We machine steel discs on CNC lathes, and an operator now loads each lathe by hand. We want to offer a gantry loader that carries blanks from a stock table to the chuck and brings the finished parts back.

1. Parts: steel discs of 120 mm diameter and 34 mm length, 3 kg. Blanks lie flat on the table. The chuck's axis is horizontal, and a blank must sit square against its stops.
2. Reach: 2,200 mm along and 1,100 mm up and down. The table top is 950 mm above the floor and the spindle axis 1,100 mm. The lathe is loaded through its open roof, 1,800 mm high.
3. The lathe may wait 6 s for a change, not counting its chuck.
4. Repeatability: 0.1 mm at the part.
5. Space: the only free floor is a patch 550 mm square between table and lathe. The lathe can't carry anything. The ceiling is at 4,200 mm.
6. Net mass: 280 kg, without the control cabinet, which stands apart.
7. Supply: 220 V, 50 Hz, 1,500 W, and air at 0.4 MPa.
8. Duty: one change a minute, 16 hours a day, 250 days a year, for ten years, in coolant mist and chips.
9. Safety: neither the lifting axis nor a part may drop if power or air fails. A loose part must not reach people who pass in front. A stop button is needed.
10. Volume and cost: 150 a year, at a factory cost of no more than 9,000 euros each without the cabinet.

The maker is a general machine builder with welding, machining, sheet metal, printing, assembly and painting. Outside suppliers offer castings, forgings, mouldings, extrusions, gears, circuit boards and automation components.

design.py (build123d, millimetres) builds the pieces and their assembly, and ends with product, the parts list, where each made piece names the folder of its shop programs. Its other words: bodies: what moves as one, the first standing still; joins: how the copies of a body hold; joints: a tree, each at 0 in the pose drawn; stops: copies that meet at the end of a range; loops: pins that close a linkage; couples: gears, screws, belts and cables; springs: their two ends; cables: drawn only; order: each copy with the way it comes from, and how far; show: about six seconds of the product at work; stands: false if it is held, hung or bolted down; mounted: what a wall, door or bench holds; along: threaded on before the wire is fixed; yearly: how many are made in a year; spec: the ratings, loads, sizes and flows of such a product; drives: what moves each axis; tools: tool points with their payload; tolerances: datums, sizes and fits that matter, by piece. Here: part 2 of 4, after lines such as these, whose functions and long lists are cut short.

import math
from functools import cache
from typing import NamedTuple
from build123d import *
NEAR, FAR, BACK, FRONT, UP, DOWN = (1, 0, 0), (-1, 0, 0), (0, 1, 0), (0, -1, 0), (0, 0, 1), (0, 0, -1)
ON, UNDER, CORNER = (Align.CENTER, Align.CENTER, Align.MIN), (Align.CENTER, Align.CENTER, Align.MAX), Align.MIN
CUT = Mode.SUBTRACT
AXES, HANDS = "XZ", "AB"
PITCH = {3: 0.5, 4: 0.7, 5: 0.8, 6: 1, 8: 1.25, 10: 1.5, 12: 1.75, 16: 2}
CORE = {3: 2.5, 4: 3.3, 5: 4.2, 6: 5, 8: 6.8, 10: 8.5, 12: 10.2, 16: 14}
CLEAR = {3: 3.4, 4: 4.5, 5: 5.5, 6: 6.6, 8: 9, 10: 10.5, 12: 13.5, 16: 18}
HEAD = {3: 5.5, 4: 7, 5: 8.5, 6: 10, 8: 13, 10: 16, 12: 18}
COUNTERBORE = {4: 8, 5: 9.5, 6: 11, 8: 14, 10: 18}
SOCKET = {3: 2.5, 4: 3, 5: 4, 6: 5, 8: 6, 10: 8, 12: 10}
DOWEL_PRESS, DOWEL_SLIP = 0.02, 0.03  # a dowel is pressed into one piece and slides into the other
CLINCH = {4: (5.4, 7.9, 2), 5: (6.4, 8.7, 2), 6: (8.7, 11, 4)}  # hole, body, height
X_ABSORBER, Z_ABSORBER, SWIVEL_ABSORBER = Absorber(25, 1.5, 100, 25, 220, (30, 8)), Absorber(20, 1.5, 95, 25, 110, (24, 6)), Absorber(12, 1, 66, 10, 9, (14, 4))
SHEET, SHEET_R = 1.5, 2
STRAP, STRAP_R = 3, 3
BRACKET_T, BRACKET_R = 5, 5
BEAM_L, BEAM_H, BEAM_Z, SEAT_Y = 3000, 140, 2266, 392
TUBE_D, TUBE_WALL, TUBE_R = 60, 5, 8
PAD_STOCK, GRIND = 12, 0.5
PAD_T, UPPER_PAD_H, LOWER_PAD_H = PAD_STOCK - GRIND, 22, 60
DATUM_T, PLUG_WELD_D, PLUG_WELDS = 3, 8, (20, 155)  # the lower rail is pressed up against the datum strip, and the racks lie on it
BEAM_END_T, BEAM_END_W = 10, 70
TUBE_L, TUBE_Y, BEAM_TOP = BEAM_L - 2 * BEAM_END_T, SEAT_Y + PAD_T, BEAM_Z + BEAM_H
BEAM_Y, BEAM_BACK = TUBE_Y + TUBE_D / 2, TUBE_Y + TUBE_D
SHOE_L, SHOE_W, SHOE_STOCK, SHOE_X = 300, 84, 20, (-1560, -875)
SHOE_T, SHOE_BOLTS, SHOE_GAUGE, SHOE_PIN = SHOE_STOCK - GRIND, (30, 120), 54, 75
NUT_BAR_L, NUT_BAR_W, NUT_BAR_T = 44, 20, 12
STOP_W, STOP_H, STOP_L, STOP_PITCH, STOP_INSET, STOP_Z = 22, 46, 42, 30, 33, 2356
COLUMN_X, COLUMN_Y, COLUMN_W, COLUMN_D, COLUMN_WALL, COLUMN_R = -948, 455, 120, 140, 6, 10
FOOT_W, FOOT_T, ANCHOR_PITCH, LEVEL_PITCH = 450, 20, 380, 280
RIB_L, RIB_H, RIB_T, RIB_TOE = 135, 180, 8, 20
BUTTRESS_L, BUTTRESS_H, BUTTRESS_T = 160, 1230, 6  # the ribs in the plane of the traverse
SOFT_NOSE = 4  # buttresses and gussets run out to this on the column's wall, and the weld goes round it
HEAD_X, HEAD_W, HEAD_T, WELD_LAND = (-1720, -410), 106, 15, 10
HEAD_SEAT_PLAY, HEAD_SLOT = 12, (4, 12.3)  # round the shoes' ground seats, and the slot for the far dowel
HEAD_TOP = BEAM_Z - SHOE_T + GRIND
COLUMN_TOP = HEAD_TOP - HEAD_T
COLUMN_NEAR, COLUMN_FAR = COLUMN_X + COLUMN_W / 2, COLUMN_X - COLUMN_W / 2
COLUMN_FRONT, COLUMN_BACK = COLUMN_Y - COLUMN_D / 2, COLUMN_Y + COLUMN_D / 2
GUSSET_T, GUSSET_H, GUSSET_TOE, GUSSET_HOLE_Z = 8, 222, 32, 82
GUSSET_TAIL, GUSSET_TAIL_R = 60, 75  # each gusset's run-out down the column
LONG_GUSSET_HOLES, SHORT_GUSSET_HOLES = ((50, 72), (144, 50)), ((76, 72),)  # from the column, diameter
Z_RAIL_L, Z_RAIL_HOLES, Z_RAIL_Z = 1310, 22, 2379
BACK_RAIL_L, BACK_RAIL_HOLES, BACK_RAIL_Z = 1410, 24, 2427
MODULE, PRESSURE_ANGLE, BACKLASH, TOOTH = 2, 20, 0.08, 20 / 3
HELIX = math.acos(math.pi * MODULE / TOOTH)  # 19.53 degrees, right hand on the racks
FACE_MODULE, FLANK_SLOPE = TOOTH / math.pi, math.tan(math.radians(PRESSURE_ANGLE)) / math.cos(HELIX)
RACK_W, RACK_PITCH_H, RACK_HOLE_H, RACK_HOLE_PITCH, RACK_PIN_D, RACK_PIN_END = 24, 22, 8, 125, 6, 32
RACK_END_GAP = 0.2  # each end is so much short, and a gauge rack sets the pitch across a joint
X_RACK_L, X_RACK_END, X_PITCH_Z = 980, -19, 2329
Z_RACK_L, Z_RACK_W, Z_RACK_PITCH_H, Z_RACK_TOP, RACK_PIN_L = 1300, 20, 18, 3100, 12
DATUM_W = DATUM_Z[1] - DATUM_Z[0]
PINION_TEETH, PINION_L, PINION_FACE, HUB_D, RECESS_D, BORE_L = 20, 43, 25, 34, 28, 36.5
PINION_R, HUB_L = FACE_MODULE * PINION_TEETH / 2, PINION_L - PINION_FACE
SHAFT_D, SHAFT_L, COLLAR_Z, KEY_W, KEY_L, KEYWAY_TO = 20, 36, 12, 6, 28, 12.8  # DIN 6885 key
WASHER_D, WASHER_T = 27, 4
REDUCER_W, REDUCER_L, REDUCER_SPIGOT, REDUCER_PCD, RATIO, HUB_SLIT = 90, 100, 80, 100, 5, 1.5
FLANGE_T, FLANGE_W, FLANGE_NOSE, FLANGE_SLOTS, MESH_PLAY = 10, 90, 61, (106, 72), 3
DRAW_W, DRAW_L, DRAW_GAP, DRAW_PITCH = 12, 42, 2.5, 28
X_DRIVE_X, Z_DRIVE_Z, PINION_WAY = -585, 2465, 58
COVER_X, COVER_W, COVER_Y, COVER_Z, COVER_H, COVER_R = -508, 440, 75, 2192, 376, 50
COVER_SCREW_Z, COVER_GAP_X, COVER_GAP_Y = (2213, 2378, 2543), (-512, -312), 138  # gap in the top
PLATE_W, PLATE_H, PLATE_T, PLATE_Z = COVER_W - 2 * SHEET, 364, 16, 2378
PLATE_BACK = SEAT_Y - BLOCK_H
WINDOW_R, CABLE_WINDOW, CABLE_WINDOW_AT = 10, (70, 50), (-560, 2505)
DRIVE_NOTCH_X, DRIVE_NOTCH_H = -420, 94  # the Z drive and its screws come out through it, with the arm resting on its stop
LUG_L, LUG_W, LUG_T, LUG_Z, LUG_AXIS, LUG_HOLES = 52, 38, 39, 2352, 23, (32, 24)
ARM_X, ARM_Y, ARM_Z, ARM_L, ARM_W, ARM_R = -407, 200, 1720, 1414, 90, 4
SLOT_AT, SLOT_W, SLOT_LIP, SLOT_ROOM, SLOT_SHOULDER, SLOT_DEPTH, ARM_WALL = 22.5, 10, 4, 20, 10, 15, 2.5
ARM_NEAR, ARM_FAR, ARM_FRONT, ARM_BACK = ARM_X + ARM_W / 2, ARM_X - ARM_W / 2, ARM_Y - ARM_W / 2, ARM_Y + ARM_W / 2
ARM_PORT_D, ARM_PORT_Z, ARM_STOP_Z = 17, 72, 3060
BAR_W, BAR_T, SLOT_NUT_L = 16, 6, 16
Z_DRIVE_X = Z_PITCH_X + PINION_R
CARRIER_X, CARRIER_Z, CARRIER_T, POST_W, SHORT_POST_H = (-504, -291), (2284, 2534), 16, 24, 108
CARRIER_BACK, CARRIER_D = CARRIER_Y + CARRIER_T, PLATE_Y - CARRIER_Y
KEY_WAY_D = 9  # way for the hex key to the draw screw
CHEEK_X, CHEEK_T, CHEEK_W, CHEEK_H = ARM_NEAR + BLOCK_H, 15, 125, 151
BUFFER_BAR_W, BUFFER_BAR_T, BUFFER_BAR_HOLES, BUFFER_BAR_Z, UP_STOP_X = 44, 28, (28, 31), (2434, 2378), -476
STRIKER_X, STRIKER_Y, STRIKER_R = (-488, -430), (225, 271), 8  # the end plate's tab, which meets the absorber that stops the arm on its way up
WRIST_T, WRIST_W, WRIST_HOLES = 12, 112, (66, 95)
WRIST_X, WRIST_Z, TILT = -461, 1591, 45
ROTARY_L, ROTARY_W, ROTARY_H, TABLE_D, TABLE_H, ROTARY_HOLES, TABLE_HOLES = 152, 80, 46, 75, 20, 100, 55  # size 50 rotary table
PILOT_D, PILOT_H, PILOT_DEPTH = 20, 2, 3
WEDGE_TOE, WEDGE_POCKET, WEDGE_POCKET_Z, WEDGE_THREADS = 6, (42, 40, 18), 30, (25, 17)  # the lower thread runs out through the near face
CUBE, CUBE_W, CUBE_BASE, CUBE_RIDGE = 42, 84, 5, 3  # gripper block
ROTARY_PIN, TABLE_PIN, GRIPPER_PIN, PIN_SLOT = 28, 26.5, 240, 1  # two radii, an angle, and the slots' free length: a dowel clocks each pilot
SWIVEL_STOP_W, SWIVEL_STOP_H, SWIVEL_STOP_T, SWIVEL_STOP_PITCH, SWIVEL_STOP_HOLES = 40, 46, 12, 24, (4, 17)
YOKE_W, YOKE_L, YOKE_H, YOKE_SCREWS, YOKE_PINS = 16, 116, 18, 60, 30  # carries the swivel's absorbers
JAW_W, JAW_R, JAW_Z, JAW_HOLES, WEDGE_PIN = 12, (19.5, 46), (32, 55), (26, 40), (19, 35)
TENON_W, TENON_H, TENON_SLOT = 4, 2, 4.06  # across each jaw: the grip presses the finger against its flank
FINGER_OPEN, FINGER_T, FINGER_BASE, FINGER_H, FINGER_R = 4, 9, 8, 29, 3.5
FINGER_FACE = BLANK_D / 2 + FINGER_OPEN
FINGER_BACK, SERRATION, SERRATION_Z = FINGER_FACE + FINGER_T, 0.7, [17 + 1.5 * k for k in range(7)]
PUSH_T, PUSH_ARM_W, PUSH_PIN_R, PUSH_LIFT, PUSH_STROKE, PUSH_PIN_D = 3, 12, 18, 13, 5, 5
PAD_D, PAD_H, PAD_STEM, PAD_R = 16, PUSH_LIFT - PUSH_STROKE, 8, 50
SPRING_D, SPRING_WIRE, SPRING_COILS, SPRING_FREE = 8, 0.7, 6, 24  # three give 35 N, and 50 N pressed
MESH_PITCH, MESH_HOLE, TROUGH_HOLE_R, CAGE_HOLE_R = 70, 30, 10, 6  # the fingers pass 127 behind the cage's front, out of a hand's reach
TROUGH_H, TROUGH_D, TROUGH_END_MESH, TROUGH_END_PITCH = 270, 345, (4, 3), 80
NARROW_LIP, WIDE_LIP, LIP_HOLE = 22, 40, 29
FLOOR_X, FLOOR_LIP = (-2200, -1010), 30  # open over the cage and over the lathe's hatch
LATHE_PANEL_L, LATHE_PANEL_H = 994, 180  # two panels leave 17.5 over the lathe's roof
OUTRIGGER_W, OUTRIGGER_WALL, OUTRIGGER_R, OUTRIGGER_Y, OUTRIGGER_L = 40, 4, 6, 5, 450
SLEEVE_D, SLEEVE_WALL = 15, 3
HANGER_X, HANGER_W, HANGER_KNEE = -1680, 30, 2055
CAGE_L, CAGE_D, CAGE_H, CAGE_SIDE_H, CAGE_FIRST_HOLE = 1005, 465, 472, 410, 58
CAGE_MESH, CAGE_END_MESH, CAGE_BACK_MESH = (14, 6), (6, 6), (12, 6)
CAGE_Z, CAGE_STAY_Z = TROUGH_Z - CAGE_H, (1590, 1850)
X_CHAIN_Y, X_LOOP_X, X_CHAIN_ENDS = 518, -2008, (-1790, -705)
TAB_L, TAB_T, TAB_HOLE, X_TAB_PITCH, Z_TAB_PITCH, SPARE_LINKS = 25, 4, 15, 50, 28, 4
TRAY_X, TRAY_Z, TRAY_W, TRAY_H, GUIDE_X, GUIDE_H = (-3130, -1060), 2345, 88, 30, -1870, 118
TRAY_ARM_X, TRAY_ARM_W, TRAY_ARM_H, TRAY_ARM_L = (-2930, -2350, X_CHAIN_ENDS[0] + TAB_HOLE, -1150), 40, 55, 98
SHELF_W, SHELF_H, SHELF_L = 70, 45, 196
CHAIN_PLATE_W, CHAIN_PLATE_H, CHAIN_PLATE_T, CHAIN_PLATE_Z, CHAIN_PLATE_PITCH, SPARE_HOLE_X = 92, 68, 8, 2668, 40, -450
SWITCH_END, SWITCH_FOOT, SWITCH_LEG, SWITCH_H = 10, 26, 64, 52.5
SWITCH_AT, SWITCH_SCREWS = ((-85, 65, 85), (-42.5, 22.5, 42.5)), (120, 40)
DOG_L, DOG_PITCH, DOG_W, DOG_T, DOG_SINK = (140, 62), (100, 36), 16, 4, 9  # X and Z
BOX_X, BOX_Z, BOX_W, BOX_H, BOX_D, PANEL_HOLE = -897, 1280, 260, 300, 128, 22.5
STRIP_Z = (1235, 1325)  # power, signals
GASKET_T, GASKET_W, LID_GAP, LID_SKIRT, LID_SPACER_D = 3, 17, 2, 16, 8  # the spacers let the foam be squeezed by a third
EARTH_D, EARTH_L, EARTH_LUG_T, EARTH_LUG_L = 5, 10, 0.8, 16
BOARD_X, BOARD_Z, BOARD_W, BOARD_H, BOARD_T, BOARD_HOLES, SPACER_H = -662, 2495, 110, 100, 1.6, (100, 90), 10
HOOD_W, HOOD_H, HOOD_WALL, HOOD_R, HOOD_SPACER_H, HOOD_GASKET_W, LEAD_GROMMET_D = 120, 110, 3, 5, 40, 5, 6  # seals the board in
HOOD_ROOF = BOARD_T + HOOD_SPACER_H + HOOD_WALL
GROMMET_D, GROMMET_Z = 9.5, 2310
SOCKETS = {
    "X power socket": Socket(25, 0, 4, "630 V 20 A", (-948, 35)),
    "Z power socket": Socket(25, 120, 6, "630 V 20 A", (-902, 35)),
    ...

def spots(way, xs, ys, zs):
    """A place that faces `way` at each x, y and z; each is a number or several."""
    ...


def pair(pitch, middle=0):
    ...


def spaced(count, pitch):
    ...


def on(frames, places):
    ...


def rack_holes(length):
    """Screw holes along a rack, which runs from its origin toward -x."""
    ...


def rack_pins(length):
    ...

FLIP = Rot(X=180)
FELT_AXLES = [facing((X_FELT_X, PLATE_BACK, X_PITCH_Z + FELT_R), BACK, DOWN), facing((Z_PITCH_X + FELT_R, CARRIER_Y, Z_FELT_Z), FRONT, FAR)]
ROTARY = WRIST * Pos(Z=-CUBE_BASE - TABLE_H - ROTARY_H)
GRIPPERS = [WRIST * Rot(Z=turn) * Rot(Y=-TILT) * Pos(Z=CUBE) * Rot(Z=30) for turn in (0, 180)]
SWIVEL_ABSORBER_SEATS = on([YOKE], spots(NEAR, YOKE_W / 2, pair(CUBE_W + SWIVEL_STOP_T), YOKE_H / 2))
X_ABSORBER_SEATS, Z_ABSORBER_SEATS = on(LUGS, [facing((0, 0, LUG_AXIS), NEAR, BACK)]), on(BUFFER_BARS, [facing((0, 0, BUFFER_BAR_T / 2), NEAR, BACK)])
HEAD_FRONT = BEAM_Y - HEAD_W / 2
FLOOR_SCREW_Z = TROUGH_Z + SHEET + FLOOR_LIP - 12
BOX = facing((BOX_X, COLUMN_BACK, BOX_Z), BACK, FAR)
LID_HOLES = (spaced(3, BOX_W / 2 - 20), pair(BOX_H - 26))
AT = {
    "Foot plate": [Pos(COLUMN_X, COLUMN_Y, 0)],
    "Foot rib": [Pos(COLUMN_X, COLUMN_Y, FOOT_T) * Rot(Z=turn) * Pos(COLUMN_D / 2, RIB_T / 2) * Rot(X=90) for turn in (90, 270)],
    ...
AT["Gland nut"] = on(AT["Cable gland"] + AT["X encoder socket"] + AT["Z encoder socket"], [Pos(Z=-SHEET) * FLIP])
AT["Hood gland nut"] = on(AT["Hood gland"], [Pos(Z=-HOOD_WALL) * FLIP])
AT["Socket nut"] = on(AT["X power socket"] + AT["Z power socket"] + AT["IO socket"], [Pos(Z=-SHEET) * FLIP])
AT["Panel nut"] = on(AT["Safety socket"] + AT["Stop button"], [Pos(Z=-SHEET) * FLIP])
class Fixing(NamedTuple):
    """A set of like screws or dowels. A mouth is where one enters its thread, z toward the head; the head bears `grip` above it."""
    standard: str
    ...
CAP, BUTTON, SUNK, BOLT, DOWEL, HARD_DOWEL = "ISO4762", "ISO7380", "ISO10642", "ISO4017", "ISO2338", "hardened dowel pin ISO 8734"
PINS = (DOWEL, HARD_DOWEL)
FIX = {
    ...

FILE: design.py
    "Terminal strip screw": Fixing(BUTTON, 5, 10, SHEET + 1, spots(BACK, pair(80, COLUMN_X), COLUMN_BACK, STRIP_Z)),
    "Lid screw": Fixing(BUTTON, 4, 8, LID_GAP + SHEET, on([BOX], spots(UP, *LID_HOLES, BOX_D))),
    "Board screw": Fixing(CAP, 3, 8, HOOD_WALL, on(AT["Hood spacer"], [Pos(Z=HOOD_SPACER_H)])),
    "Valve screw": Fixing(CAP, 5, 20, 10, on(AT["Valve bank"], spots(UP, pair(84), 0, 0))),
    "Lubricator screw": Fixing(BUTTON, 5, 12, 3, on(AT["Lubricator"], spots(UP, pair(30), -22, 0))),
    "Regulator screw": Fixing(BUTTON, 5, 10, 3, on(AT["Filter regulator"], spots(UP, pair(64), 30, 0))),
    "Clamp screw": Fixing(CAP, 5, 25, 18, AT["Power cable clamp"] + AT["Signal cable clamp"]),
}
AT.update({name: on(fix.mouths, [Pos(Z=fix.grip - fix.length * (fix.standard in PINS))]) for name, fix in FIX.items()})
AT["Flange washer"] = on(FIX["Flange screw"].mouths, [Pos(Z=FLANGE_T)])
AT["Lid spacer"] = FIX["Lid screw"].mouths
AT["Outrigger sleeve"] = FIX["Outrigger screw"].mouths


# ---------------------------------------------------------------- features
def within(piece, places, copy=1):
    """Places of the product, in a piece's own coordinates."""
    return on([AT[piece][copy - 1].inverse()], places)


def mouths(piece, *fixings, copy=1):
    return within(piece, [at for name in fixings for at in FIX[name].mouths], copy)


def drilled(places, d, depth, point=False):
    """Holes down from each place; a blind one ends in the drill's point."""
    with Locations(*places):
        Cylinder(d / 2, depth, align=UNDER, mode=CUT)
        if point:
            with Locations((0, 0, -depth)):
                Cone(0, d / 2, 0.3 * d, align=UNDER, mode=CUT)


def blind_tapped(places, d, depth):
    drilled(places, CORE[d], depth + math.ceil(2.5 * PITCH[d]), point=True)
    drilled(places, d, depth)


def tapped(piece, *fixings, through=None, copy=1):
    """The threads of these screws: through a wall, or blind and two pitches past their tips."""
    for name in fixings:
        fix, places = FIX[name], mouths(piece, name, copy=copy)
        if through:
            drilled(places, fix.d, through)
        else:
            blind_tapped(places, fix.d, math.ceil(fix.length - fix.grip + 2 * PITCH[fix.d]))


def cleared(piece, *fixings, sunk_in=None, extra=0):
    """Clearance holes for these screws, counterbored if the piece stands higher than their heads bear."""
    for name in fixings:
        fix, seats = FIX[name], within(piece, AT[name])
        drilled(seats, CLEAR[fix.d] + extra, fix.grip)
        if sunk_in:
            drilled(on(seats, [FLIP]), COUNTERBORE[fix.d], sunk_in - fix.grip)


def pinned(piece, name, fit, tail=False, through=None):
    """Reamed holes for these dowels, `fit` over their size: in the piece that their tips enter, or in the one that holds their tails."""
    fix, places = FIX[name], mouths(piece, name)
    depth = through or (fix.grip if tail else fix.length - fix.grip) + 3
    drilled(on(places, [FLIP]) if tail else places, fix.d + fit, depth, point=not through)


def pin_slot(piece, name):
    """The radial slot of a bought unit, in which a dowel's tail clocks it."""
    fix = FIX[name]
    with BuildSketch(Plane(mouths(piece, name)[0])) as slot:
        SlotCenterToCenter(PIN_SLOT, fix.d + DOWEL_SLIP)
    extrude(slot.sketch, fix.grip + 1, mode=CUT)


def folded(points, t=SHEET, r=SHEET_R):
    """The section of a sheet with square bends: the points follow one face, and the metal lies to their left."""
    face = [Vector(p) for p in points]
    ways = [(b - a).normalized() for a, b in zip(face, face[1:])]
    lefts = [Vector(-w.Y, w.X) * t for w in ways]
    other = [p + a + b for p, a, b in zip(face, [Vector(), *lefts], [*lefts, Vector()])]
    with BuildSketch() as section:
        Polygon(*face, *other[::-1], align=None)
        for k in range(1, len(face) - 1):
            radii = (r + t, r) if ways[k - 1].cross(ways[k]).Z > 0 else (r, r + t)
            for corner, radius in zip((face[k], other[k]), radii):
                fillet(section.vertices().sort_by_distance(corner)[0], radius)
    return section.sketch


def perforate(middle, counts, corner, pitch=MESH_PITCH):
    with BuildSketch() as holes:
        with Locations((middle, 0)), GridLocations(pitch, MESH_PITCH, *counts):
            RectangleRounded(MESH_HOLE, MESH_HOLE, corner)
    extrude(Pos(Z=-1) * holes.sketch, SHEET + 2, clean=False, mode=CUT)


def box_section(w, h, wall, r):
    with BuildSketch() as section:
        RectangleRounded(w, h, r)
        RectangleRounded(w - 2 * wall, h - 2 * wall, r - wall, mode=CUT)
    return section.sketch


def gear_outline(teeth, backlash):
    """The end face of an involute gear, with a tooth on +x."""
    pitch, angle, step = FACE_MODULE * teeth / 2, math.atan(FLANK_SLOPE), 2 * math.pi / teeth
    base, tip, root = pitch * math.cos(angle), pitch + MODULE, pitch - 1.25 * MODULE
    involute = lambda a: math.tan(a) - a
    gap = lambda r: step / 4 + backlash / (2 * pitch) - involute(angle) + involute(math.acos(base / r))
    polar = lambda r, a: (r * math.cos(a), r * math.sin(a))
    foot = [(root, 0.4 * gap(base)), (root + 0.18 * MODULE, 0.8 * gap(base)), (base, gap(base))]
    flank = [(r, gap(r)) for r in (base, (base + pitch) / 2, pitch, (pitch + tip) / 2, tip)]
    with BuildSketch() as gear:
        with BuildLine():
            for middle in (step * (k + 0.5) for k in range(teeth)):
                for side in (-1, 1):
                    ThreePointArc(*(polar(r, middle + side * a) for r, a in foot))
                    Spline(*(polar(r, middle + side * a) for r, a in flank))
                ThreePointArc(*(polar(root, middle + side * foot[0][1]) for side in (-1, 0, 1)))
                ThreePointArc(*(polar(tip, middle + a) for a in (gap(tip), step / 2, step - gap(tip))))
        make_face()
    return gear.sketch


def helical_teeth(teeth, backlash, width):
    """A left-hand gear that stands on z = 0."""
    twist = math.degrees(width * math.tan(HELIX) / (FACE_MODULE * teeth / 2))
    return Solid.extrude_linear_with_rotation(gear_outline(teeth, backlash).face(), (0, 0, 0), (0, 0, width), -twist)


# ---------------------------------------------------------------- column and beam
@cache
def make_foot_plate():
    with BuildPart() as plate:
        with BuildSketch():
            RectangleRounded(FOOT_W, FOOT_W, 30)
            RectangleRounded(COLUMN_W - 30, COLUMN_D - 30, 15, mode=CUT)  # vents the column
            with GridLocations(ANCHOR_PITCH, ANCHOR_PITCH, 2, 2):  # M16 anchors
                Circle(CLEAR[16] / 2, mode=CUT)
        extrude(amount=FOOT_T)
        tapped("Foot plate", "Levelling screw", through=FOOT_T)
    return plate.part


def rib(length, height, thickness, nose):
    with BuildPart() as plate:
        with BuildSketch():
            Polygon((WELD_LAND, 0), (length, 0), (length, RIB_TOE), (nose, height), (0, height), (0, WELD_LAND), align=None)
        extrude(amount=thickness)
    return plate.part


@cache
def make_foot_rib():
    return rib(RIB_L, RIB_H, RIB_T, RIB_TOE)


@cache
def make_buttress():
    return rib(BUTTRESS_L, BUTTRESS_H, BUTTRESS_T, SOFT_NOSE)


@cache
def make_column():
    with BuildPart() as column:
        extrude(box_section(COLUMN_W, COLUMN_D, COLUMN_WALL, COLUMN_R), COLUMN_TOP - FOOT_T)
        tapped("Column", "Cage stay screw", "Box screw", "Terminal strip screw", "Regulator screw", "Clamp screw", through=COLUMN_WALL)
    return column.part


@cache
def make_head_plate():
    with BuildPart() as plate:
        with BuildSketch() as outline:
            with Locations((sum(HEAD_X) / 2 - COLUMN_X, 0)):
                Rectangle(HEAD_X[1] - HEAD_X[0], HEAD_W)
            Rectangle(COLUMN_W + 2 * WELD_LAND, COLUMN_BACK + WELD_LAND - BEAM_Y, align=(Align.CENTER, Align.MIN))
            fillet(outline.vertices(), 8)
        extrude(amount=HEAD_T)
        with Locations(*((x - COLUMN_X, 0, HEAD_T) for x in SHOE_X)):
            Box(SHOE_L + 2 * HEAD_SEAT_PLAY, 2 * COLUMN_D, GRIND, align=UNDER, mode=CUT)
        cleared("Head plate", "Beam screw")
        far, near = mouths("Head plate", "Beam dowel")
        drilled([near * FLIP], FIX["Beam dowel"].d + DOWEL_SLIP, HEAD_T)
        with BuildSketch():
            with Locations((far.position.X, far.position.Y)):
                SlotCenterToCenter(*HEAD_SLOT)
        extrude(amount=HEAD_T, mode=CUT)
        tapped("Head plate", "Hanger screw")
    return plate.part


def gusset(length, holes):
    knee, tip = (SOFT_NOSE, SOFT_NOSE * (GUSSET_H - GUSSET_TOE) / length - GUSSET_H), -GUSSET_H - GUSSET_TAIL
    with BuildPart() as plate:
        with BuildSketch() as outline:
            Polygon((WELD_LAND, 0), (0, -WELD_LAND), (0, tip), (SOFT_NOSE, tip), knee, (length, -GUSSET_TOE), (length, 0), align=None)
            fillet(outline.vertices().sort_by_distance(knee)[0], GUSSET_TAIL_R)
            for x, d in holes:
                with Locations((x, -GUSSET_HOLE_Z)):
                    Circle(d / 2, mode=CUT)
        extrude(amount=GUSSET_T)
    return plate.part


@cache
def make_long_gusset():
    return gusset(COLUMN_FAR - HEAD_X[0] - WELD_LAND, LONG_GUSSET_HOLES)


@cache
def make_short_gusset():
    return gusset(HEAD_X[1] - COLUMN_NEAR - WELD_LAND, SHORT_GUSSET_HOLES)


@cache
def make_beam_tube():
    with BuildPart() as tube:
        extrude(Plane.YZ * box_section(TUBE_D, BEAM_H, TUBE_WALL, TUBE_R), TUBE_L / 2, both=True)
        tapped("Beam tube", "Tray screw", "X dog screw", through=TUBE_WALL)
        for screws in ("X stop screw", "Outrigger screw"):
            drilled(mouths("Beam tube", screws), CLEAR[FIX[screws].d], TUBE_WALL)
        pinned("Beam tube", "X stop pin", DOWEL_SLIP, through=TUBE_WALL)
        drilled(within("Beam tube", AT["Grommet"]), GROMMET_D, TUBE_WALL)
    return tube.part


@cache
def make_nut_bar():  # welded inside the beam's ends, for the outriggers
    with BuildPart() as bar:
        Box(NUT_BAR_L, NUT_BAR_W, NUT_BAR_T, align=UNDER)
        tapped("Nut bar", "Outrigger screw", through=TUBE_WALL + NUT_BAR_T)
    return bar.part


@cache
def make_stop_nut_bar():  # welded inside the beam behind each stop
    with BuildPart() as bar:
        Box(NUT_BAR_L, NUT_BAR_W, NUT_BAR_T, align=UNDER)
        tapped("Stop nut bar", "X stop screw", through=TUBE_WALL + NUT_BAR_T)
        pinned("Stop nut bar", "X stop pin", DOWEL_SLIP, through=TUBE_WALL + NUT_BAR_T)
    return bar.part


@cache
def make_upper_pad():
    with BuildPart() as pad:
        Box(TUBE_L, UPPER_PAD_H, PAD_T, align=ON)
        tapped("Upper pad", "X rail screw", through=PAD_T)
    return pad.part


@cache
def make_lower_pad():
    with BuildPart() as pad:
        Box(TUBE_L, LOWER_PAD_H, PAD_T, align=ON)
        with Locations(*within("Lower pad", AT["Datum strip"])):
            Box(TUBE_L, DATUM_W, GRIND, align=UNDER)
        tapped("Lower pad", "X rail screw", "X rack screw", through=PAD_T)
    return pad.part


@cache
def make_datum_strip(stock=0):
    with BuildPart() as strip:
        Box(TUBE_L, DATUM_W + 2 * stock, DATUM_T, align=ON)
        drilled(spots(UP, spaced(*PLUG_WELDS), 0, DATUM_T), PLUG_WELD_D, DATUM_T)
    return strip.part


@cache
def make_beam_end_plate():
    with BuildPart() as plate:
        with BuildSketch():
            RectangleRounded(BEAM_END_W, BEAM_H, 3)
        extrude(amount=BEAM_END_T)
        tapped("Beam end plate", "Lamp screw", through=BEAM_END_T)
        drilled(within("Beam end plate", AT["Lamp foot"]), 11, BEAM_END_T)  # takes the lamp's cable, and vents the tube for welding
    return plate.part


@cache
def make_beam_shoe():
    with BuildPart() as shoe:
        with BuildSketch():
            RectangleRounded(SHOE_L, SHOE_W, 5)
        extrude(amount=SHOE_T)
        tapped("Beam shoe", "Beam screw", through=SHOE_T)
        drilled(mouths("Beam shoe", "Beam dowel"), FIX["Beam dowel"].d - DOWEL_PRESS, SHOE_T)
    return shoe.part


@cache
def make_stop_block():
    with BuildPart() as block:
        Box(STOP_H, STOP_W, STOP_L, align=ON)
        fillet(block.edges().filter_by(Axis.Z), 2)
        cleared("Stop block", "X stop screw", sunk_in=STOP_L)
        pinned("Stop block", "X stop pin", -DOWEL_PRESS, tail=True)
    return block.part


# ---------------------------------------------------------------- racks and pinions
def helical_rack(length, width, pitch_height, grip, pin_d):
    """The pitch line is the x axis, and both ends lie in a gap, so that lengths follow each other."""
    root, back, skew, drop = -1.25 * MODULE, -pitch_height, width * math.tan(HELIX), pitch_height - RACK_HOLE_H
    tooth = [(-TOOTH / 2 + side * (TOOTH / 4 - z * FLANK_SLOPE), z) for side, z in ((1, root), (1, MODULE), (-1, MODULE), (-1, root))]
    edge = [(x - k * TOOTH, z) for k in range(round(length / TOOTH)) for x, z in tooth]
    near, far = -RACK_END_GAP, RACK_END_GAP - length
    with BuildPart() as bar:
        with BuildSketch(Plane((-skew / 2, -width / 2, 0), NEAR, FRONT)):
            Polygon((near, back), (near, root), *edge, (far, root), (far, back), align=None)
        extrude(amount=math.hypot(skew, width), dir=Vector(skew, width, 0).normalized())
        holes = spots(FRONT, rack_holes(length), -width / 2, -drop)
        drilled(holes, CLEAR[6], width)
        drilled(holes, COUNTERBORE[6], width - grip)
        drilled(spots(FRONT, rack_pins(length), -width / 2, -drop), pin_d, width)
    return bar.part


@cache
def make_x_rack():
    return helical_rack(X_RACK_L, RACK_W, RACK_PITCH_H, FIX["X rack screw"].grip, RACK_PIN_D)


@cache
def make_z_rack():
    return helical_rack(Z_RACK_L, Z_RACK_W, Z_RACK_PITCH_H, FIX["Z rack screw"].grip - SLOT_LIP, RACK_PIN_D - DOWEL_PRESS)


@cache
def make_z_rack_pin():  # its head lies in the arm's slot, and lines the rack up with it
    with BuildPart() as pin:
        rounds([(RACK_PIN_D, -RACK_PIN_L, 0), (SLOT_W - 2 * DOWEL_SLIP, 0, SLOT_LIP - 0.5)])
        ends = pin.edges().filter_by(GeomType.CIRCLE).sort_by(Axis.Z)
        chamfer([ends[0], ends[-1]], 0.5)
    return pin.part


@cache
def make_pinion():
    with BuildPart() as pinion:
        Cylinder(HUB_D / 2, HUB_L, align=ON)
        add(Pos(Z=HUB_L) * helical_teeth(PINION_TEETH, BACKLASH, PINION_FACE))
        drilled([Pos(Z=PINION_L)], SHAFT_D, PINION_L)
        drilled([Pos(Z=PINION_L)], RECESS_D, PINION_L - BORE_L)
        chamfer(pinion.edges().group_by(Axis.Z)[0], 0.5)
        Box(KEYWAY_TO, KEY_W, BORE_L, align=(Align.MIN, Align.CENTER, Align.MIN), mode=CUT)
    return pinion.part


@cache
def make_pinion_end_cap():
    with BuildPart() as cap:
        Cylinder(WASHER_D / 2, WASHER_T, align=ON)
        chamfer(cap.edges().group_by(Axis.Z)[0], 0.5)
        Hole(CLEAR[6] / 2)
    return cap.part


# ---------------------------------------------------------------- carriage
@cache
def make_carriage_plate():
    name = "Carriage plate"
    with BuildPart() as plate:
        with BuildSketch():
            RectangleRounded(PLATE_W, PLATE_H, 3)
            with Locations((X_DRIVE_X - COVER_X, X_PITCH_Z + PINION_R - PLATE_Z)):
                Circle(PINION_WAY / 2, mode=CUT)
            with Locations((DRIVE_NOTCH_X - COVER_X, Z_DRIVE_Z - PLATE_Z)):
                RectangleRounded(PLATE_W, DRIVE_NOTCH_H, WINDOW_R, align=(Align.MIN, Align.CENTER), mode=CUT)
            with Locations((CABLE_WINDOW_AT[0] - COVER_X, CABLE_WINDOW_AT[1] - PLATE_Z)):
                RectangleRounded(*CABLE_WINDOW, WINDOW_R, mode=CUT)
        extrude(amount=PLATE_T)
        cleared(name, "X block screw", "Lug screw", sunk_in=PLATE_T)
        for screws in ("Flange screw", "Draw block screw", "Switch bracket screw, thread lock"):  # the first half of each belongs to X
            drilled(mouths(name, screws)[:len(AT[screws]) // 2], FIX[screws].d, PLATE_T)
        tapped(name, "Carrier screw", "Shelf screw, thread lock", "Z chain screw", "Valve screw", "Lubricator screw", through=PLATE_T)
        tapped(name, "Cover screw")
        drilled(within(name, FELT_AXLES[:1]), 8, PLATE_T)
        pinned(name, "Carrier dowel", -DOWEL_PRESS, through=PLATE_T)
        pinned(name, "Lug dowel", -DOWEL_PRESS, tail=True, through=PLATE_T)
        blind_tapped(within(name, AT["Board spacer"]), 3, 7)
    return plate.part


@cache
def make_buffer_lug():
    with BuildPart() as lug:
        Box(LUG_L, LUG_W, LUG_T, align=(Align.MAX, Align.CENTER, Align.MIN))
        fillet(lug.edges().filter_by(Axis.Z), 2)
        tapped("Buffer lug", "Lug screw")
        pinned("Buffer lug", "Lug dowel", DOWEL_SLIP)
        drilled(within("Buffer lug", X_ABSORBER_SEATS[:1]), X_ABSORBER.d, LUG_L)
    return lug.part


@cache
def make_reducer_flange():  # takes a 90 frame reducer: spigot 80, four M6 on 100
    with BuildPart() as flange:
        with BuildSketch():
            RectangleRounded(2 * FLANGE_NOSE, FLANGE_W, 5)
            Circle(REDUCER_SPIGOT / 2, mode=CUT)
            with GridLocations(*FLANGE_SLOTS, 2, 2):  # the slots set the mesh
                SlotCenterToCenter(MESH_PLAY, CLEAR[6], mode=CUT)
        extrude(amount=FLANGE_T)
        chamfer(flange.edges().group_by(Axis.Z)[0].sort_by(SortBy.LENGTH)[-1], 0.3)
        cleared("Reducer flange", "Reducer screw, thread lock", sunk_in=FLANGE_T)
        tapped("Reducer flange", "Draw screw", through=FLANGE_NOSE / 2)
    return flange.part


@cache
def make_draw_block():
    with BuildPart() as block:
        Box(DRAW_W, DRAW_L, DRAW_W, align=ON)
        fillet(block.edges().filter_by(Axis.Z), 2)
        cleared("Draw block", "Draw block screw", "Draw screw")
    return block.part


@cache
def make_z_carrier():
    name, width, height = "Z carrier", CARRIER_X[1] - CARRIER_X[0], CARRIER_Z[1] - CARRIER_Z[0]
    with BuildPart() as carrier:
        Box(width, height, CARRIER_T, align=CORNER)
        Box(POST_W, SHORT_POST_H, CARRIER_D, align=CORNER)
        with Locations((width - POST_W, 0)):
            Box(POST_W, height, CARRIER_D, align=CORNER)
        drilled(within(name, spots(BACK, Z_DRIVE_X, CARRIER_BACK, Z_DRIVE_Z)), PINION_WAY, CARRIER_T)
        cleared(name, "Carrier screw", sunk_in=CARRIER_D)
        cleared(name, "Back block screw", sunk_in=CARRIER_T)
        cleared(name, "Cheek screw")
        for screws in ("Flange screw", "Draw block screw", "Switch bracket screw, thread lock"):  # the second half of each belongs to Z
            drilled(mouths(name, screws)[len(AT[screws]) // 2:], FIX[screws].d, CARRIER_T)
        blind_tapped(mouths(name, "Buffer bar screw")[4:], FIX["Buffer bar screw"].d, CARRIER_T)  # two end in the long post
        drilled(within(name, FELT_AXLES[1:]), 8, CARRIER_T)
        pinned(name, "Cheek dowel", DOWEL_SLIP, tail=True, through=CARRIER_T)
        pinned(name, "Buffer bar dowel", DOWEL_SLIP, through=CARRIER_T)
        pinned(name, "Carrier dowel", DOWEL_SLIP, tail=True)
        drilled(within(name, spots(FAR, CARRIER_X[0], CARRIER_BACK + FLANGE_T / 2 + 1, Z_DRIVE_Z)), KEY_WAY_D, POST_W)
    return carrier.part


@cache
def make_carrier_cheek():
    name = "Carrier cheek"
    with BuildPart() as cheek:
        Box(CHEEK_W, CHEEK_H, CHEEK_T, align=CORNER)
        cleared(name, "Side block screw", sunk_in=CHEEK_T)
        tapped(name, "Buffer bar screw", through=CHEEK_T)
        tapped(name, "Cheek screw")
        pinned(name, "Buffer bar dowel", DOWEL_SLIP, through=CHEEK_T)
        pinned(name, "Cheek dowel", -DOWEL_PRESS)
    return cheek.part


@cache
def make_buffer_bar():
    name = "Buffer bar"
    with BuildPart() as bar:
        Box(BUFFER_BAR_W, BUFFER_BAR_W, BUFFER_BAR_T, align=(Align.MAX, Align.CENTER, Align.MIN))
        fillet(bar.edges().filter_by(Axis.Z), 2)
        cleared(name, "Buffer bar screw", sunk_in=BUFFER_BAR_T)
        pinned(name, "Buffer bar dowel", -DOWEL_PRESS, tail=True, through=BUFFER_BAR_T)
        drilled(within(name, Z_ABSORBER_SEATS[:1]), Z_ABSORBER.d, BUFFER_BAR_W)
    return bar.part


@cache
def make_cover():
    half, depth = COVER_W / 2, PLATE_BACK - COVER_Y
    with BuildPart() as cover:
        extrude(folded([(-half, depth), (-half, 0), (half, 0), (half, depth)], r=COVER_R - SHEET), COVER_H - SHEET, dir=UP)
        cleared("Cover", "Cover screw", extra=0.5)
    return cover.part


@cache
def make_cover_top():
    depth = PLATE_BACK - COVER_Y
    with BuildPart() as top:
        with BuildSketch() as outline:
            Rectangle(COVER_W, depth, align=(Align.CENTER, Align.MIN))
            fillet(outline.vertices().group_by(Axis.Y)[0], COVER_R)
            with Locations((sum(COVER_GAP_X) / 2 - COVER_X, depth)):  # arm, stop and chain pass here
                RectangleRounded(COVER_GAP_X[1] - COVER_GAP_X[0], 2 * (PLATE_BACK - COVER_GAP_Y), WINDOW_R, mode=CUT)
        extrude(amount=SHEET)
    return top.part


# ---------------------------------------------------------------- arm and wrist
def arm_section():
    face = ARM_W / 2
    half_slot = [(SLOT_W / 2, face), (SLOT_W / 2, face - SLOT_LIP), (SLOT_ROOM / 2, face - SLOT_LIP), (SLOT_ROOM / 2, face - SLOT_SHOULDER), (SLOT_W / 2, face - SLOT_DEPTH)]
    neck, boss = SLOT_AT - SLOT_ROOM / 2 - ARM_WALL, SLOT_AT - SLOT_W / 2 - ARM_WALL
    half_hollow = [(neck, face - ARM_WALL), (neck, face - SLOT_SHOULDER - 1), (boss, face - SLOT_DEPTH - 1), (boss, 0)]
    whole = lambda half: [*half[::-1], *((-x, y) for x, y in half)]
    with BuildSketch() as section:
        RectangleRounded(ARM_W, ARM_W, ARM_R)
        with PolarLocations(0, 4):
            with Locations(*((x, 0) for x in pair(2 * SLOT_AT))):
                Polygon(*whole(half_slot), align=None, mode=CUT)
            Polygon(*whole(half_hollow), align=None, mode=CUT)
            with Locations((SLOT_AT, SLOT_AT)):
                Circle(CORE[8] / 2, mode=CUT)
            with Locations((face - ARM_WALL, face - ARM_WALL)):
                RectangleRounded(7.5, 7.5, 1.5, align=Align.MAX, mode=CUT)
    return section.sketch


@cache
def make_arm():
    with BuildPart() as arm:
        extrude(arm_section(), ARM_L)
        tapped("Arm", "End plate screw, thread lock", through=24)
        drilled(spots(FRONT, 0, -ARM_W / 2, ARM_PORT_Z), ARM_PORT_D, ARM_WALL)
        pinned("Arm", "Arm stop pin", DOWEL_SLIP, through=ARM_W / 2)
    return arm.part


def slot_bar(name, length, screws):
    with BuildPart() as bar:
        Box(length, BAR_W, BAR_T, align=UNDER)
        tapped(name, screws, through=BAR_T)
    return bar.part


@cache
def make_rail_slot_bar():
    return slot_bar("Rail slot bar", Z_RAIL_L, "Z rail screw")


@cache
def make_back_rail_slot_bar():
    return slot_bar("Back rail slot bar", BACK_RAIL_L, "Z rail screw")


@cache
def make_rack_slot_bar():
    return slot_bar("Rack slot bar", Z_RACK_L, "Z rack screw")


@cache
def make_arm_end_plate():
    name = "Arm end plate"
    with BuildPart() as plate:
        with BuildSketch() as outline:
            RectangleRounded(ARM_W, WRIST_W, ARM_R)
            with Locations((STRIKER_X[0] - ARM_X, ARM_Y - STRIKER_Y[1])):
                RectangleRounded(STRIKER_X[1] - STRIKER_X[0], STRIKER_Y[1] - STRIKER_Y[0], ARM_R, align=CORNER)
            for corner in ((-ARM_W / 2, ARM_Y - STRIKER_Y[0]), (STRIKER_X[1] - ARM_X, -WRIST_W / 2)):
                fillet(outline.vertices().sort_by_distance(corner)[0], STRIKER_R)
        extrude(amount=WRIST_T)
        cleared(name, "End plate screw, thread lock", sunk_in=WRIST_T)
        tapped(name, "Wrist screw, thread lock", through=WRIST_T)
        pinned(name, "Wrist dowel", -DOWEL_PRESS, through=WRIST_T)
    return plate.part


@cache
def make_wrist_plate():
    name = "Wrist plate"
    with BuildPart() as plate:
        with BuildSketch():
            RectangleRounded(ARM_W, WRIST_W, ARM_R)
        extrude(amount=WRIST_T)
        cleared(name, "Wrist screw, thread lock", "Wedge screw, thread lock", sunk_in=WRIST_T)
        for dowels in ("Wrist dowel", "Wedge dowel"):
            pinned(name, dowels, DOWEL_SLIP, tail=True, through=WRIST_T)
    return plate.part


@cache
def make_wrist_wedge():
    name, half = "Wrist wedge", ARM_W / 2
    seat, = within(name, [ROTARY])
    slope = lambda x: seat.position.Z - (x - seat.position.X) * math.tan(math.radians(TILT))
    with BuildPart() as wedge:
        with BuildSketch(Plane.XZ):
            Polygon((half, 0), (-half, 0), (-half, slope(-half)), (half - WEDGE_TOE, slope(half - WEDGE_TOE)), (half, slope(half - WEDGE_TOE)), align=None)
        extrude(amount=ROTARY_W / 2, both=True)
        with BuildSketch(Plane.YZ.offset(half)):
            with Locations((0, -WEDGE_POCKET_Z)):
                RectangleRounded(*WEDGE_POCKET[:2], 6)
        extrude(amount=-WEDGE_POCKET[2], mode=CUT)
        tapped(name, "Wedge screw, thread lock")
        lower, upper = mouths(name, "Rotary screw")
        drilled([lower], FIX["Rotary screw"].d, WEDGE_THREADS[0])
        blind_tapped([upper], FIX["Rotary screw"].d, WEDGE_THREADS[1])
        drilled([seat], PILOT_D, PILOT_DEPTH)
        for dowels in ("Wedge dowel", "Rotary dowel"):
            pinned(name, dowels, -DOWEL_PRESS)
    return wedge.part


@cache
def make_gripper_block():
    name, half, ridge = "Gripper block", CUBE / math.sin(math.radians(TILT)), CUBE_RIDGE / 2
    with BuildPart() as block:
        with BuildSketch(Plane.XZ):
            Polygon((-half, -CUBE_BASE), (half, -CUBE_BASE), (half, 0), (ridge, half - ridge), (-ridge, half - ridge), (-half, 0), align=None)
        extrude(amount=CUBE_W / 2, both=True)
        cleared(name, "Table screw", sunk_in=CUBE_BASE + half)
        tapped(name, "Gripper screw", "Swivel stop screw, thread lock")
        for dowels in ("Table dowel", "Gripper dowel", "Swivel stop dowel"):
            pinned(name, dowels, -DOWEL_PRESS)
        drilled([*within(name, GRIPPERS), Pos(Z=-CUBE_BASE) * FLIP], PILOT_D, PILOT_DEPTH)
    return block.part

@cache
def make_swivel_stop():  # meets an absorber at each end of the swing, so that no blow passes the table's pinion
    with BuildPart() as stop:
        Box(SWIVEL_STOP_W, SWIVEL_STOP_H, SWIVEL_STOP_T, align=ON)
        fillet(stop.edges().filter_by(Axis.Z), 1)
        cleared("Swivel stop", "Swivel stop screw, thread lock", sunk_in=SWIVEL_STOP_T)
        pinned("Swivel stop", "Swivel stop dowel", DOWEL_SLIP, tail=True, through=SWIVEL_STOP_T)
    return stop.part


@cache
def make_absorber_yoke():
    name = "Absorber yoke"
    with BuildPart() as yoke:
        Box(YOKE_W, YOKE_L, YOKE_H, align=ON)
        fillet(yoke.edges().filter_by(Axis.Z), 2)
        cleared(name, "Yoke screw, thread lock", sunk_in=YOKE_H)
        pinned(name, "Yoke dowel", -DOWEL_PRESS, tail=True, through=YOKE_H)
        drilled(within(name, SWIVEL_ABSORBER_SEATS), SWIVEL_ABSORBER.d, YOKE_W)
    return yoke.part


@cache
def make_finger():
    with BuildPart() as finger:
        with BuildSketch(Plane.XZ) as side:
            Polygon((JAW_R[0], 0), (FINGER_BACK, 0), (FINGER_BACK, FINGER_H), (FINGER_FACE, FINGER_H), (FINGER_FACE, FINGER_BASE), (JAW_R[0], FINGER_BASE), align=None)
            fillet(side.vertices().sort_by_distance((FINGER_FACE, FINGER_BASE))[0], FINGER_R)
            chamfer(side.vertices().group_by(Axis.Y)[-1], 2)  # leads the blank in
            with Locations(*((FINGER_FACE, z) for z in SERRATION_Z)):
                RegularPolygon(SERRATION, 4, mode=CUT)
            with Locations((sum(JAW_HOLES) / 2, 0)):
                Rectangle(TENON_SLOT, 2 * TENON_H, mode=CUT)
        extrude(amount=JAW_W / 2, both=True)
        holes = spots(UP, JAW_HOLES, 0, FINGER_BASE)
        drilled(holes, CLEAR[4], FINGER_BASE)
        drilled(holes, COUNTERBORE[4], FINGER_BASE - FIX["Finger screw"].grip)
    return finger.part


@cache
def make_push_plate():
    with BuildPart() as star:
        with BuildSketch():
            Circle(PAD_D / 2 + 1)
            with PolarLocations(PAD_R / 2, 3):
                Rectangle(PAD_R, PUSH_ARM_W)
            with PolarLocations(PAD_R, 3):
                Circle(PAD_D / 2)
                Circle(PAD_STEM / 2 + 0.15, mode=CUT)
            with PolarLocations(PUSH_PIN_R, 3):
                Circle(PUSH_PIN_D / 2 + 0.1, mode=CUT)
            Circle(PAD_STEM / 2 + 0.15, mode=CUT)
        extrude(amount=PUSH_T)
    return star.part


@cache
def make_push_pad():  # plug welded into the push plate: three square the blank near its rim, and one behind the middle ends the stroke
    with BuildPart() as pad:
        Cylinder(PAD_D / 2, PAD_H, align=ON)
        Cylinder(PAD_STEM / 2, PUSH_T, align=UNDER)
        ends = pad.edges().filter_by(GeomType.CIRCLE).sort_by(Axis.Z)
        chamfer([ends[0], ends[-1]], 0.5)
    return pad.part


@cache
def make_push_spring():
    with BuildPart() as spring:
        Cylinder(SPRING_D / 2, PUSH_LIFT, align=ON)
        Hole(SPRING_D / 2 - SPRING_WIRE)
    return spring.part


# ---------------------------------------------------------------- guards
def channel(height, low_lip, high_lip):
    return Plane.YZ * folded([(-height / 2, low_lip), (-height / 2, 0), (height / 2, 0), (height / 2, high_lip)])


def angle(start, end, lip):
    return Plane.XZ * folded([(start, 0), (end, 0), (end, lip)])


def cage_mesh_middle(counts):
    return CAGE_FIRST_HOLE + (counts[0] - 1) * MESH_PITCH / 2


def trough_front(name, side):  # in halves, butt welded and dressed flush
    with BuildPart() as panel:
        extrude(channel(TROUGH_H, WIDE_LIP, NARROW_LIP), BEAM_L / 2 - SHEET, dir=(side, 0, 0))
        cleared(name, "Trough screw", "Cage screw", extra=0.5)
    return panel.part


@cache
def make_near_trough_front():
    return trough_front("Near trough front", -1)


@cache
def make_far_trough_front():
    return trough_front("Far trough front", 1)


@cache
def make_trough_end():
    with BuildPart() as panel:
        Box(TROUGH_D - SHEET - SHEET_R - 1, TROUGH_H, SHEET, align=(Align.MIN, Align.CENTER, Align.MIN))
        extrude(angle(0, TROUGH_D, WIDE_LIP), TROUGH_H / 2 - OUTRIGGER_W - 2 * SHEET, both=True)
        perforate(TROUGH_D / 2, TROUGH_END_MESH, TROUGH_HOLE_R, TROUGH_END_PITCH)
    return panel.part


@cache
def make_trough_floor():
    with BuildPart() as floor:
        extrude(Plane.YZ * folded([(WELD_LAND, 0), (TROUGH_D, 0), (TROUGH_D, FLOOR_LIP)]), (FLOOR_X[1] - FLOOR_X[0]) / 2, both=True)
        drilled(within("Trough floor", AT["Floor clinch nut"]), CLINCH[5][0], SHEET)
    return floor.part


@cache
def make_lathe_panel():  # closes the front between the trough and the lathe's roof
    with BuildPart() as panel:
        extrude(channel(LATHE_PANEL_H, NARROW_LIP, NARROW_LIP), LATHE_PANEL_L / 2, both=True)
    return panel.part


@cache
def make_outrigger():
    with BuildPart() as tube:
        extrude(Plane.XZ * box_section(OUTRIGGER_W, OUTRIGGER_W, OUTRIGGER_WALL, OUTRIGGER_R), OUTRIGGER_L, dir=BACK)
        drilled(within("Outrigger", AT["Outrigger screw"]), SLEEVE_D + 0.25, OUTRIGGER_W)
        tapped("Outrigger", "Trough screw", through=OUTRIGGER_WALL)
    return tube.part


@cache
def make_outrigger_sleeve():  # carries the screw's clamping force across the tube
    return make_ring(SLEEVE_D - 2 * SLEEVE_WALL, SLEEVE_D, OUTRIGGER_W)


@cache
def make_trough_hanger():
    lip, knee, foot = TROUGH_D + STRAP - HEAD_FRONT, HANGER_KNEE - HEAD_TOP, FLOOR_SCREW_Z - 10 - HEAD_TOP
    with BuildPart() as strap:
        extrude(Plane.YZ * folded([(lip, foot), (lip, knee), (0, knee), (0, 0)], STRAP, STRAP_R), HANGER_W / 2, both=True)
        cleared("Trough hanger", "Hanger screw")
        cleared("Trough hanger", "Floor screw", extra=1)
    return strap.part


@cache
def make_cage_front():
    with BuildPart() as panel:
        extrude(Pos(X=CAGE_L / 2) * channel(CAGE_H, NARROW_LIP, WIDE_LIP), CAGE_L / 2 - SHEET, both=True)
        drilled(within("Cage front", AT["Cage clinch nut"]), CLINCH[6][0], SHEET)
        drilled(within("Cage front", AT["Stop button"][1:]), PANEL_HOLE, SHEET)
        perforate(cage_mesh_middle(CAGE_MESH), CAGE_MESH, CAGE_HOLE_R)
    return panel.part


@cache
def make_cage_end():
    lip_l, relief = CAGE_D - 2 * (WIDE_LIP + 4), 2
    with BuildPart() as panel:
        with BuildSketch():
            Rectangle(CAGE_D, CAGE_H)
            with GridLocations(0, CAGE_H, 1, 2):  # bend reliefs
                Rectangle(lip_l + 2 * relief, 2 * (SHEET + SHEET_R + relief), mode=CUT)
        extrude(amount=SHEET)
        extrude(channel(CAGE_H, NARROW_LIP, NARROW_LIP), lip_l / 2, both=True)
        perforate(0, CAGE_END_MESH, CAGE_HOLE_R)
    return panel.part


@cache
def make_cage_back():
    lip_l = COLUMN_TOP - GUSSET_H - GUSSET_TAIL - CAGE_Z - 2 * WELD_LAND  # the lip on the column ends under the gusset's run-out
    with BuildPart() as panel:
        extrude(Pos(Y=CAGE_H / 2 - WELD_LAND) * angle(SHEET, -COLUMN_NEAR, WIDE_LIP), lip_l, dir=FRONT)
        extrude(Pos(X=SHEET) * channel(CAGE_H, NARROW_LIP, NARROW_LIP), -COLUMN_NEAR - 2 * WELD_LAND, dir=NEAR)
        cleared("Cage back", "Cage stay screw", extra=1)
        perforate(cage_mesh_middle(CAGE_BACK_MESH), CAGE_BACK_MESH, CAGE_HOLE_R)
    return panel.part


@cache
def make_cage_side():
    with BuildPart() as panel:
        extrude(angle(0, COLUMN_FRONT, WIDE_LIP), CAGE_SIDE_H / 2, both=True)
        with Locations((0, -CAGE_SIDE_H / 2)):  # closes the front's corner up to the trough
            Box(WIDE_LIP, CAGE_H, SHEET, align=CORNER)
        cleared("Cage side", "Cage stay screw", extra=1)
    return panel.part


# ---------------------------------------------------------------- chain ways, switches and terminal box
@cache
def make_chain_tray():
    with BuildPart() as tray:
        extrude(channel(TRAY_W, TRAY_H, TRAY_H), GUIDE_X - TRAY_X[0], dir=NEAR)
    return tray.part


@cache
def make_chain_guide():  # the high wall shields the fixed cables
    with BuildPart() as guide:
        extrude(channel(TRAY_W, TRAY_H, GUIDE_H), TRAY_X[1] - GUIDE_X, dir=NEAR)
        drilled(mouths("Chain guide", "X chain screw")[:2], CLEAR[5] + 1, SHEET)
    return guide.part


def shelf_section(height, reach):
    return Plane.YZ * folded([(reach, 0), (0, 0), (0, -height)], BRACKET_T, BRACKET_R)


@cache
def make_tray_bracket():
    with BuildPart() as bracket:
        extrude(shelf_section(TRAY_ARM_H, TRAY_ARM_L), TRAY_ARM_W / 2, both=True)
        cleared("Tray bracket", "Tray screw", extra=1)
        drilled(spots(UP, 0, pair(X_TAB_PITCH, X_CHAIN_Y - BEAM_BACK), 0), FIX["X chain screw"].d, BRACKET_T)
    return bracket.part


@cache
def make_chain_shelf():
    with BuildPart() as shelf:
        extrude(shelf_section(SHELF_H, SHELF_L), SHELF_W / 2, both=True)
        cleared("Chain shelf", "Shelf screw, thread lock")
        tapped("Chain shelf", "X chain screw", through=BRACKET_T)
    return shelf.part


@cache
def make_chain_plate():
    name = "Chain plate"
    with BuildPart() as plate:
        with BuildSketch():
            RectangleRounded(CHAIN_PLATE_W, CHAIN_PLATE_H, 3)
        extrude(amount=CHAIN_PLATE_T)
        cleared(name, "Chain plate screw")
        tapped(name, "Z chain screw", through=CHAIN_PLATE_T)
        drilled(within(name, spots(BACK, SPARE_HOLE_X, ARM_FRONT, pair(CHAIN_PLATE_PITCH, CHAIN_PLATE_Z))), 5, CHAIN_PLATE_T)  # spare M5
    return plate.part


def switch_bracket(axis):
    with BuildPart() as bracket:
        extrude(Plane.YZ * folded([(0, SWITCH_LEG), (0, 0), (SWITCH_FOOT, 0)], STRAP, STRAP_R), SWITCH_AT[axis][-1] + SWITCH_END, both=True)
        drilled(spots(FRONT, SWITCH_AT[axis], 0, SWITCH_H), 8.5, STRAP)
        cleared(f"{AXES[axis]} switch bracket", "Switch bracket screw, thread lock")
    return bracket.part


@cache
def make_x_switch_bracket():
    return switch_bracket(0)


@cache
def make_z_switch_bracket():
    return switch_bracket(1)


def switch_dog(axis):
    with BuildPart() as dog:
        with BuildSketch():
            RectangleRounded(DOG_L[axis], DOG_W, 2)
        extrude(amount=DOG_T)
        with Locations(*spots(UP, pair(DOG_PITCH[axis]), 0, DOG_T)):
            CounterSinkHole(CLEAR[4] / 2, DOG_SINK / 2, counter_sink_angle=90)
    return dog.part


@cache
def make_x_switch_dog():
    return switch_dog(0)


@cache
def make_z_switch_dog():
    return switch_dog(1)


@cache
def make_terminal_box():
    name, half = "Terminal box", BOX_H / 2
    with BuildPart() as box:
        extrude(Plane.YZ * folded([(NARROW_LIP - half, BOX_D), (-half, BOX_D), (-half, 0), (half, 0), (half, BOX_D), (half - NARROW_LIP, BOX_D)]), BOX_W / 2 - SHEET, both=True)
        cleared(name, "Box screw", "Terminal strip screw")
        drilled(within(name, AT["Cable gland"]), 16.5, SHEET)
        for piece, socket in SOCKETS.items():
            drilled(within(name, AT[piece]), socket.thread + 0.5, SHEET)
        drilled(within(name, AT["Lid clinch nut"]), CLINCH[4][0], SHEET)
        drilled(within(name, AT["Earth lug"][:1]), EARTH_D, SHEET)
    return box.part


@cache
def make_terminal_box_side():
    lip_l, relief = BOX_H - 2 * NARROW_LIP, 1.5
    with BuildPart() as side:
        with BuildSketch():
            RectangleRounded(BOX_D, BOX_H, SHEET + SHEET_R, align=(Align.MIN, Align.CENTER))
            with Locations((BOX_D, 0)):  # bend reliefs, which the corner welds close
                Rectangle(2 * (SHEET + SHEET_R + relief), lip_l + 2 * relief, mode=CUT)
        extrude(amount=SHEET)
        extrude(angle(0, BOX_D, NARROW_LIP), lip_l / 2, both=True)
    return side.part


@cache
def make_lid_gasket():
    width, height = BOX_W - 8, BOX_H - 8
    with BuildPart() as gasket:
        with BuildSketch():
            RectangleRounded(width, height, 3)
            RectangleRounded(width - 2 * GASKET_W, height - 2 * GASKET_W, 3, mode=CUT)
        extrude(amount=GASKET_T)
        drilled(spots(UP, *LID_HOLES, GASKET_T), LID_SPACER_D, GASKET_T)
    return gasket.part


@cache
def make_terminal_box_lid():
    name, half = "Terminal box lid", BOX_W / 2 + SHEET + SHEET_R
    with BuildPart() as lid:
        extrude(Plane.XZ * folded([(-half, LID_SKIRT), (-half, 0), (half, 0), (half, LID_SKIRT)]), BOX_H / 2, both=True)
        cleared(name, "Lid screw", extra=0.5)
        drilled(within(name, AT["Stop button"][:1]), PANEL_HOLE, SHEET)
        drilled(within(name, AT["Earth lug"][1:]), EARTH_D, SHEET)
    return lid.part


@cache
def make_io_board():
    with BuildPart() as board:
        with BuildSketch():
            Rectangle(BOARD_W, BOARD_H)
            with GridLocations(*BOARD_HOLES, 2, 2):
                Circle(1.6, mode=CUT)
        extrude(amount=BOARD_T)
    return board.part


@cache
def make_board_hood():  # keeps coolant mist and chips off the board and its plugs
    height = SPACER_H - LID_GAP + HOOD_ROOF
    with BuildPart() as hood:
        with BuildSketch():
            RectangleRounded(HOOD_W, HOOD_H, HOOD_R)
        extrude(amount=height)
        offset(amount=-HOOD_WALL, openings=hood.faces().sort_by(Axis.Z)[0])
        fillet(hood.edges().group_by(Axis.Z)[-1], 2)
        cleared("Board hood", "Board screw")
        drilled(within("Board hood", AT["Hood gland"]), 16.5, HOOD_WALL)
        drilled(within("Board hood", AT["Hood grommet"]), LEAD_GROMMET_D, HOOD_WALL)
    return hood.part


@cache
def make_hood_gasket():
    lap = (HOOD_GASKET_W - HOOD_WALL) / 2
    with BuildPart() as gasket:
        extrude(box_section(HOOD_W + 2 * lap, HOOD_H + 2 * lap, HOOD_GASKET_W, HOOD_R + lap), GASKET_T)
    return gasket.part


# ---------------------------------------------------------------- bought parts
def hexagon(across, z=0):
    with BuildSketch(Plane.XY.offset(z)) as flats:
        RegularPolygon(across / 2, 6, major_radius=False)
    return flats.sketch


@cache
def make_fastener(standard, d, length):
    with BuildPart() as screw:
        Cylinder(d / 2, length, align=ON if standard in PINS else UNDER)
        chamfer(screw.edges().group_by(Axis.Z)[0], min(0.12 * d, 0.6))
        if standard == CAP:
            Cylinder(HEAD[d] / 2, d, align=ON)
            chamfer(screw.edges().group_by(Axis.Z)[-1], 0.08 * d)
            extrude(hexagon(SOCKET[d], d), -0.55 * d, mode=CUT)
        elif standard == BUTTON:
            with BuildSketch(Plane.XZ):
                with BuildLine():
                    Polyline((0.38 * d, 0.55 * d), (0, 0.55 * d), (0, 0), (0.95 * d, 0), (0.95 * d, 0.08 * d))
                    RadiusArc((0.38 * d, 0.55 * d), (0.95 * d, 0.08 * d), d)
                make_face()
            revolve()
            extrude(hexagon(0.6 * d, 0.55 * d), -0.4 * d, mode=CUT)
        elif standard == SUNK:
            Cone(d / 2, 1.12 * d, 0.62 * d, align=UNDER)
            extrude(hexagon(SOCKET[d - 1]), -0.45 * d, mode=CUT)
        elif standard == BOLT:
            extrude(hexagon(1.5 * d), 0.625 * d)
        else:
            chamfer(screw.edges().group_by(Axis.Z)[-1], 0.6)
    return screw.part


@cache
def make_nut(d, across, height):
    with BuildPart() as nut:
        extrude(hexagon(across), height)
        Hole(d / 2)
    return nut.part


@cache
def make_earth_nut():
    with BuildPart() as nut:
        extrude(hexagon(8), 4.7)
        with Locations((0, 0, 4.7)):  # collar of the nylon insert
            Cone(7.5 / 2, 6.4 / 2, 1.5, align=ON)
        Hole(EARTH_D / 2)
    return nut.part


@cache
def make_ring(bore, outside, height):
    with BuildPart() as ring:
        Cylinder(outside / 2, height, align=ON)
        Hole(bore / 2)
    return ring.part


@cache
def make_earth_stud():
    with BuildPart() as stud:
        Cylinder(EARTH_D / 2, EARTH_L, align=ON)
        chamfer(stud.edges().group_by(Axis.Z)[-1], 0.6)
    return stud.part
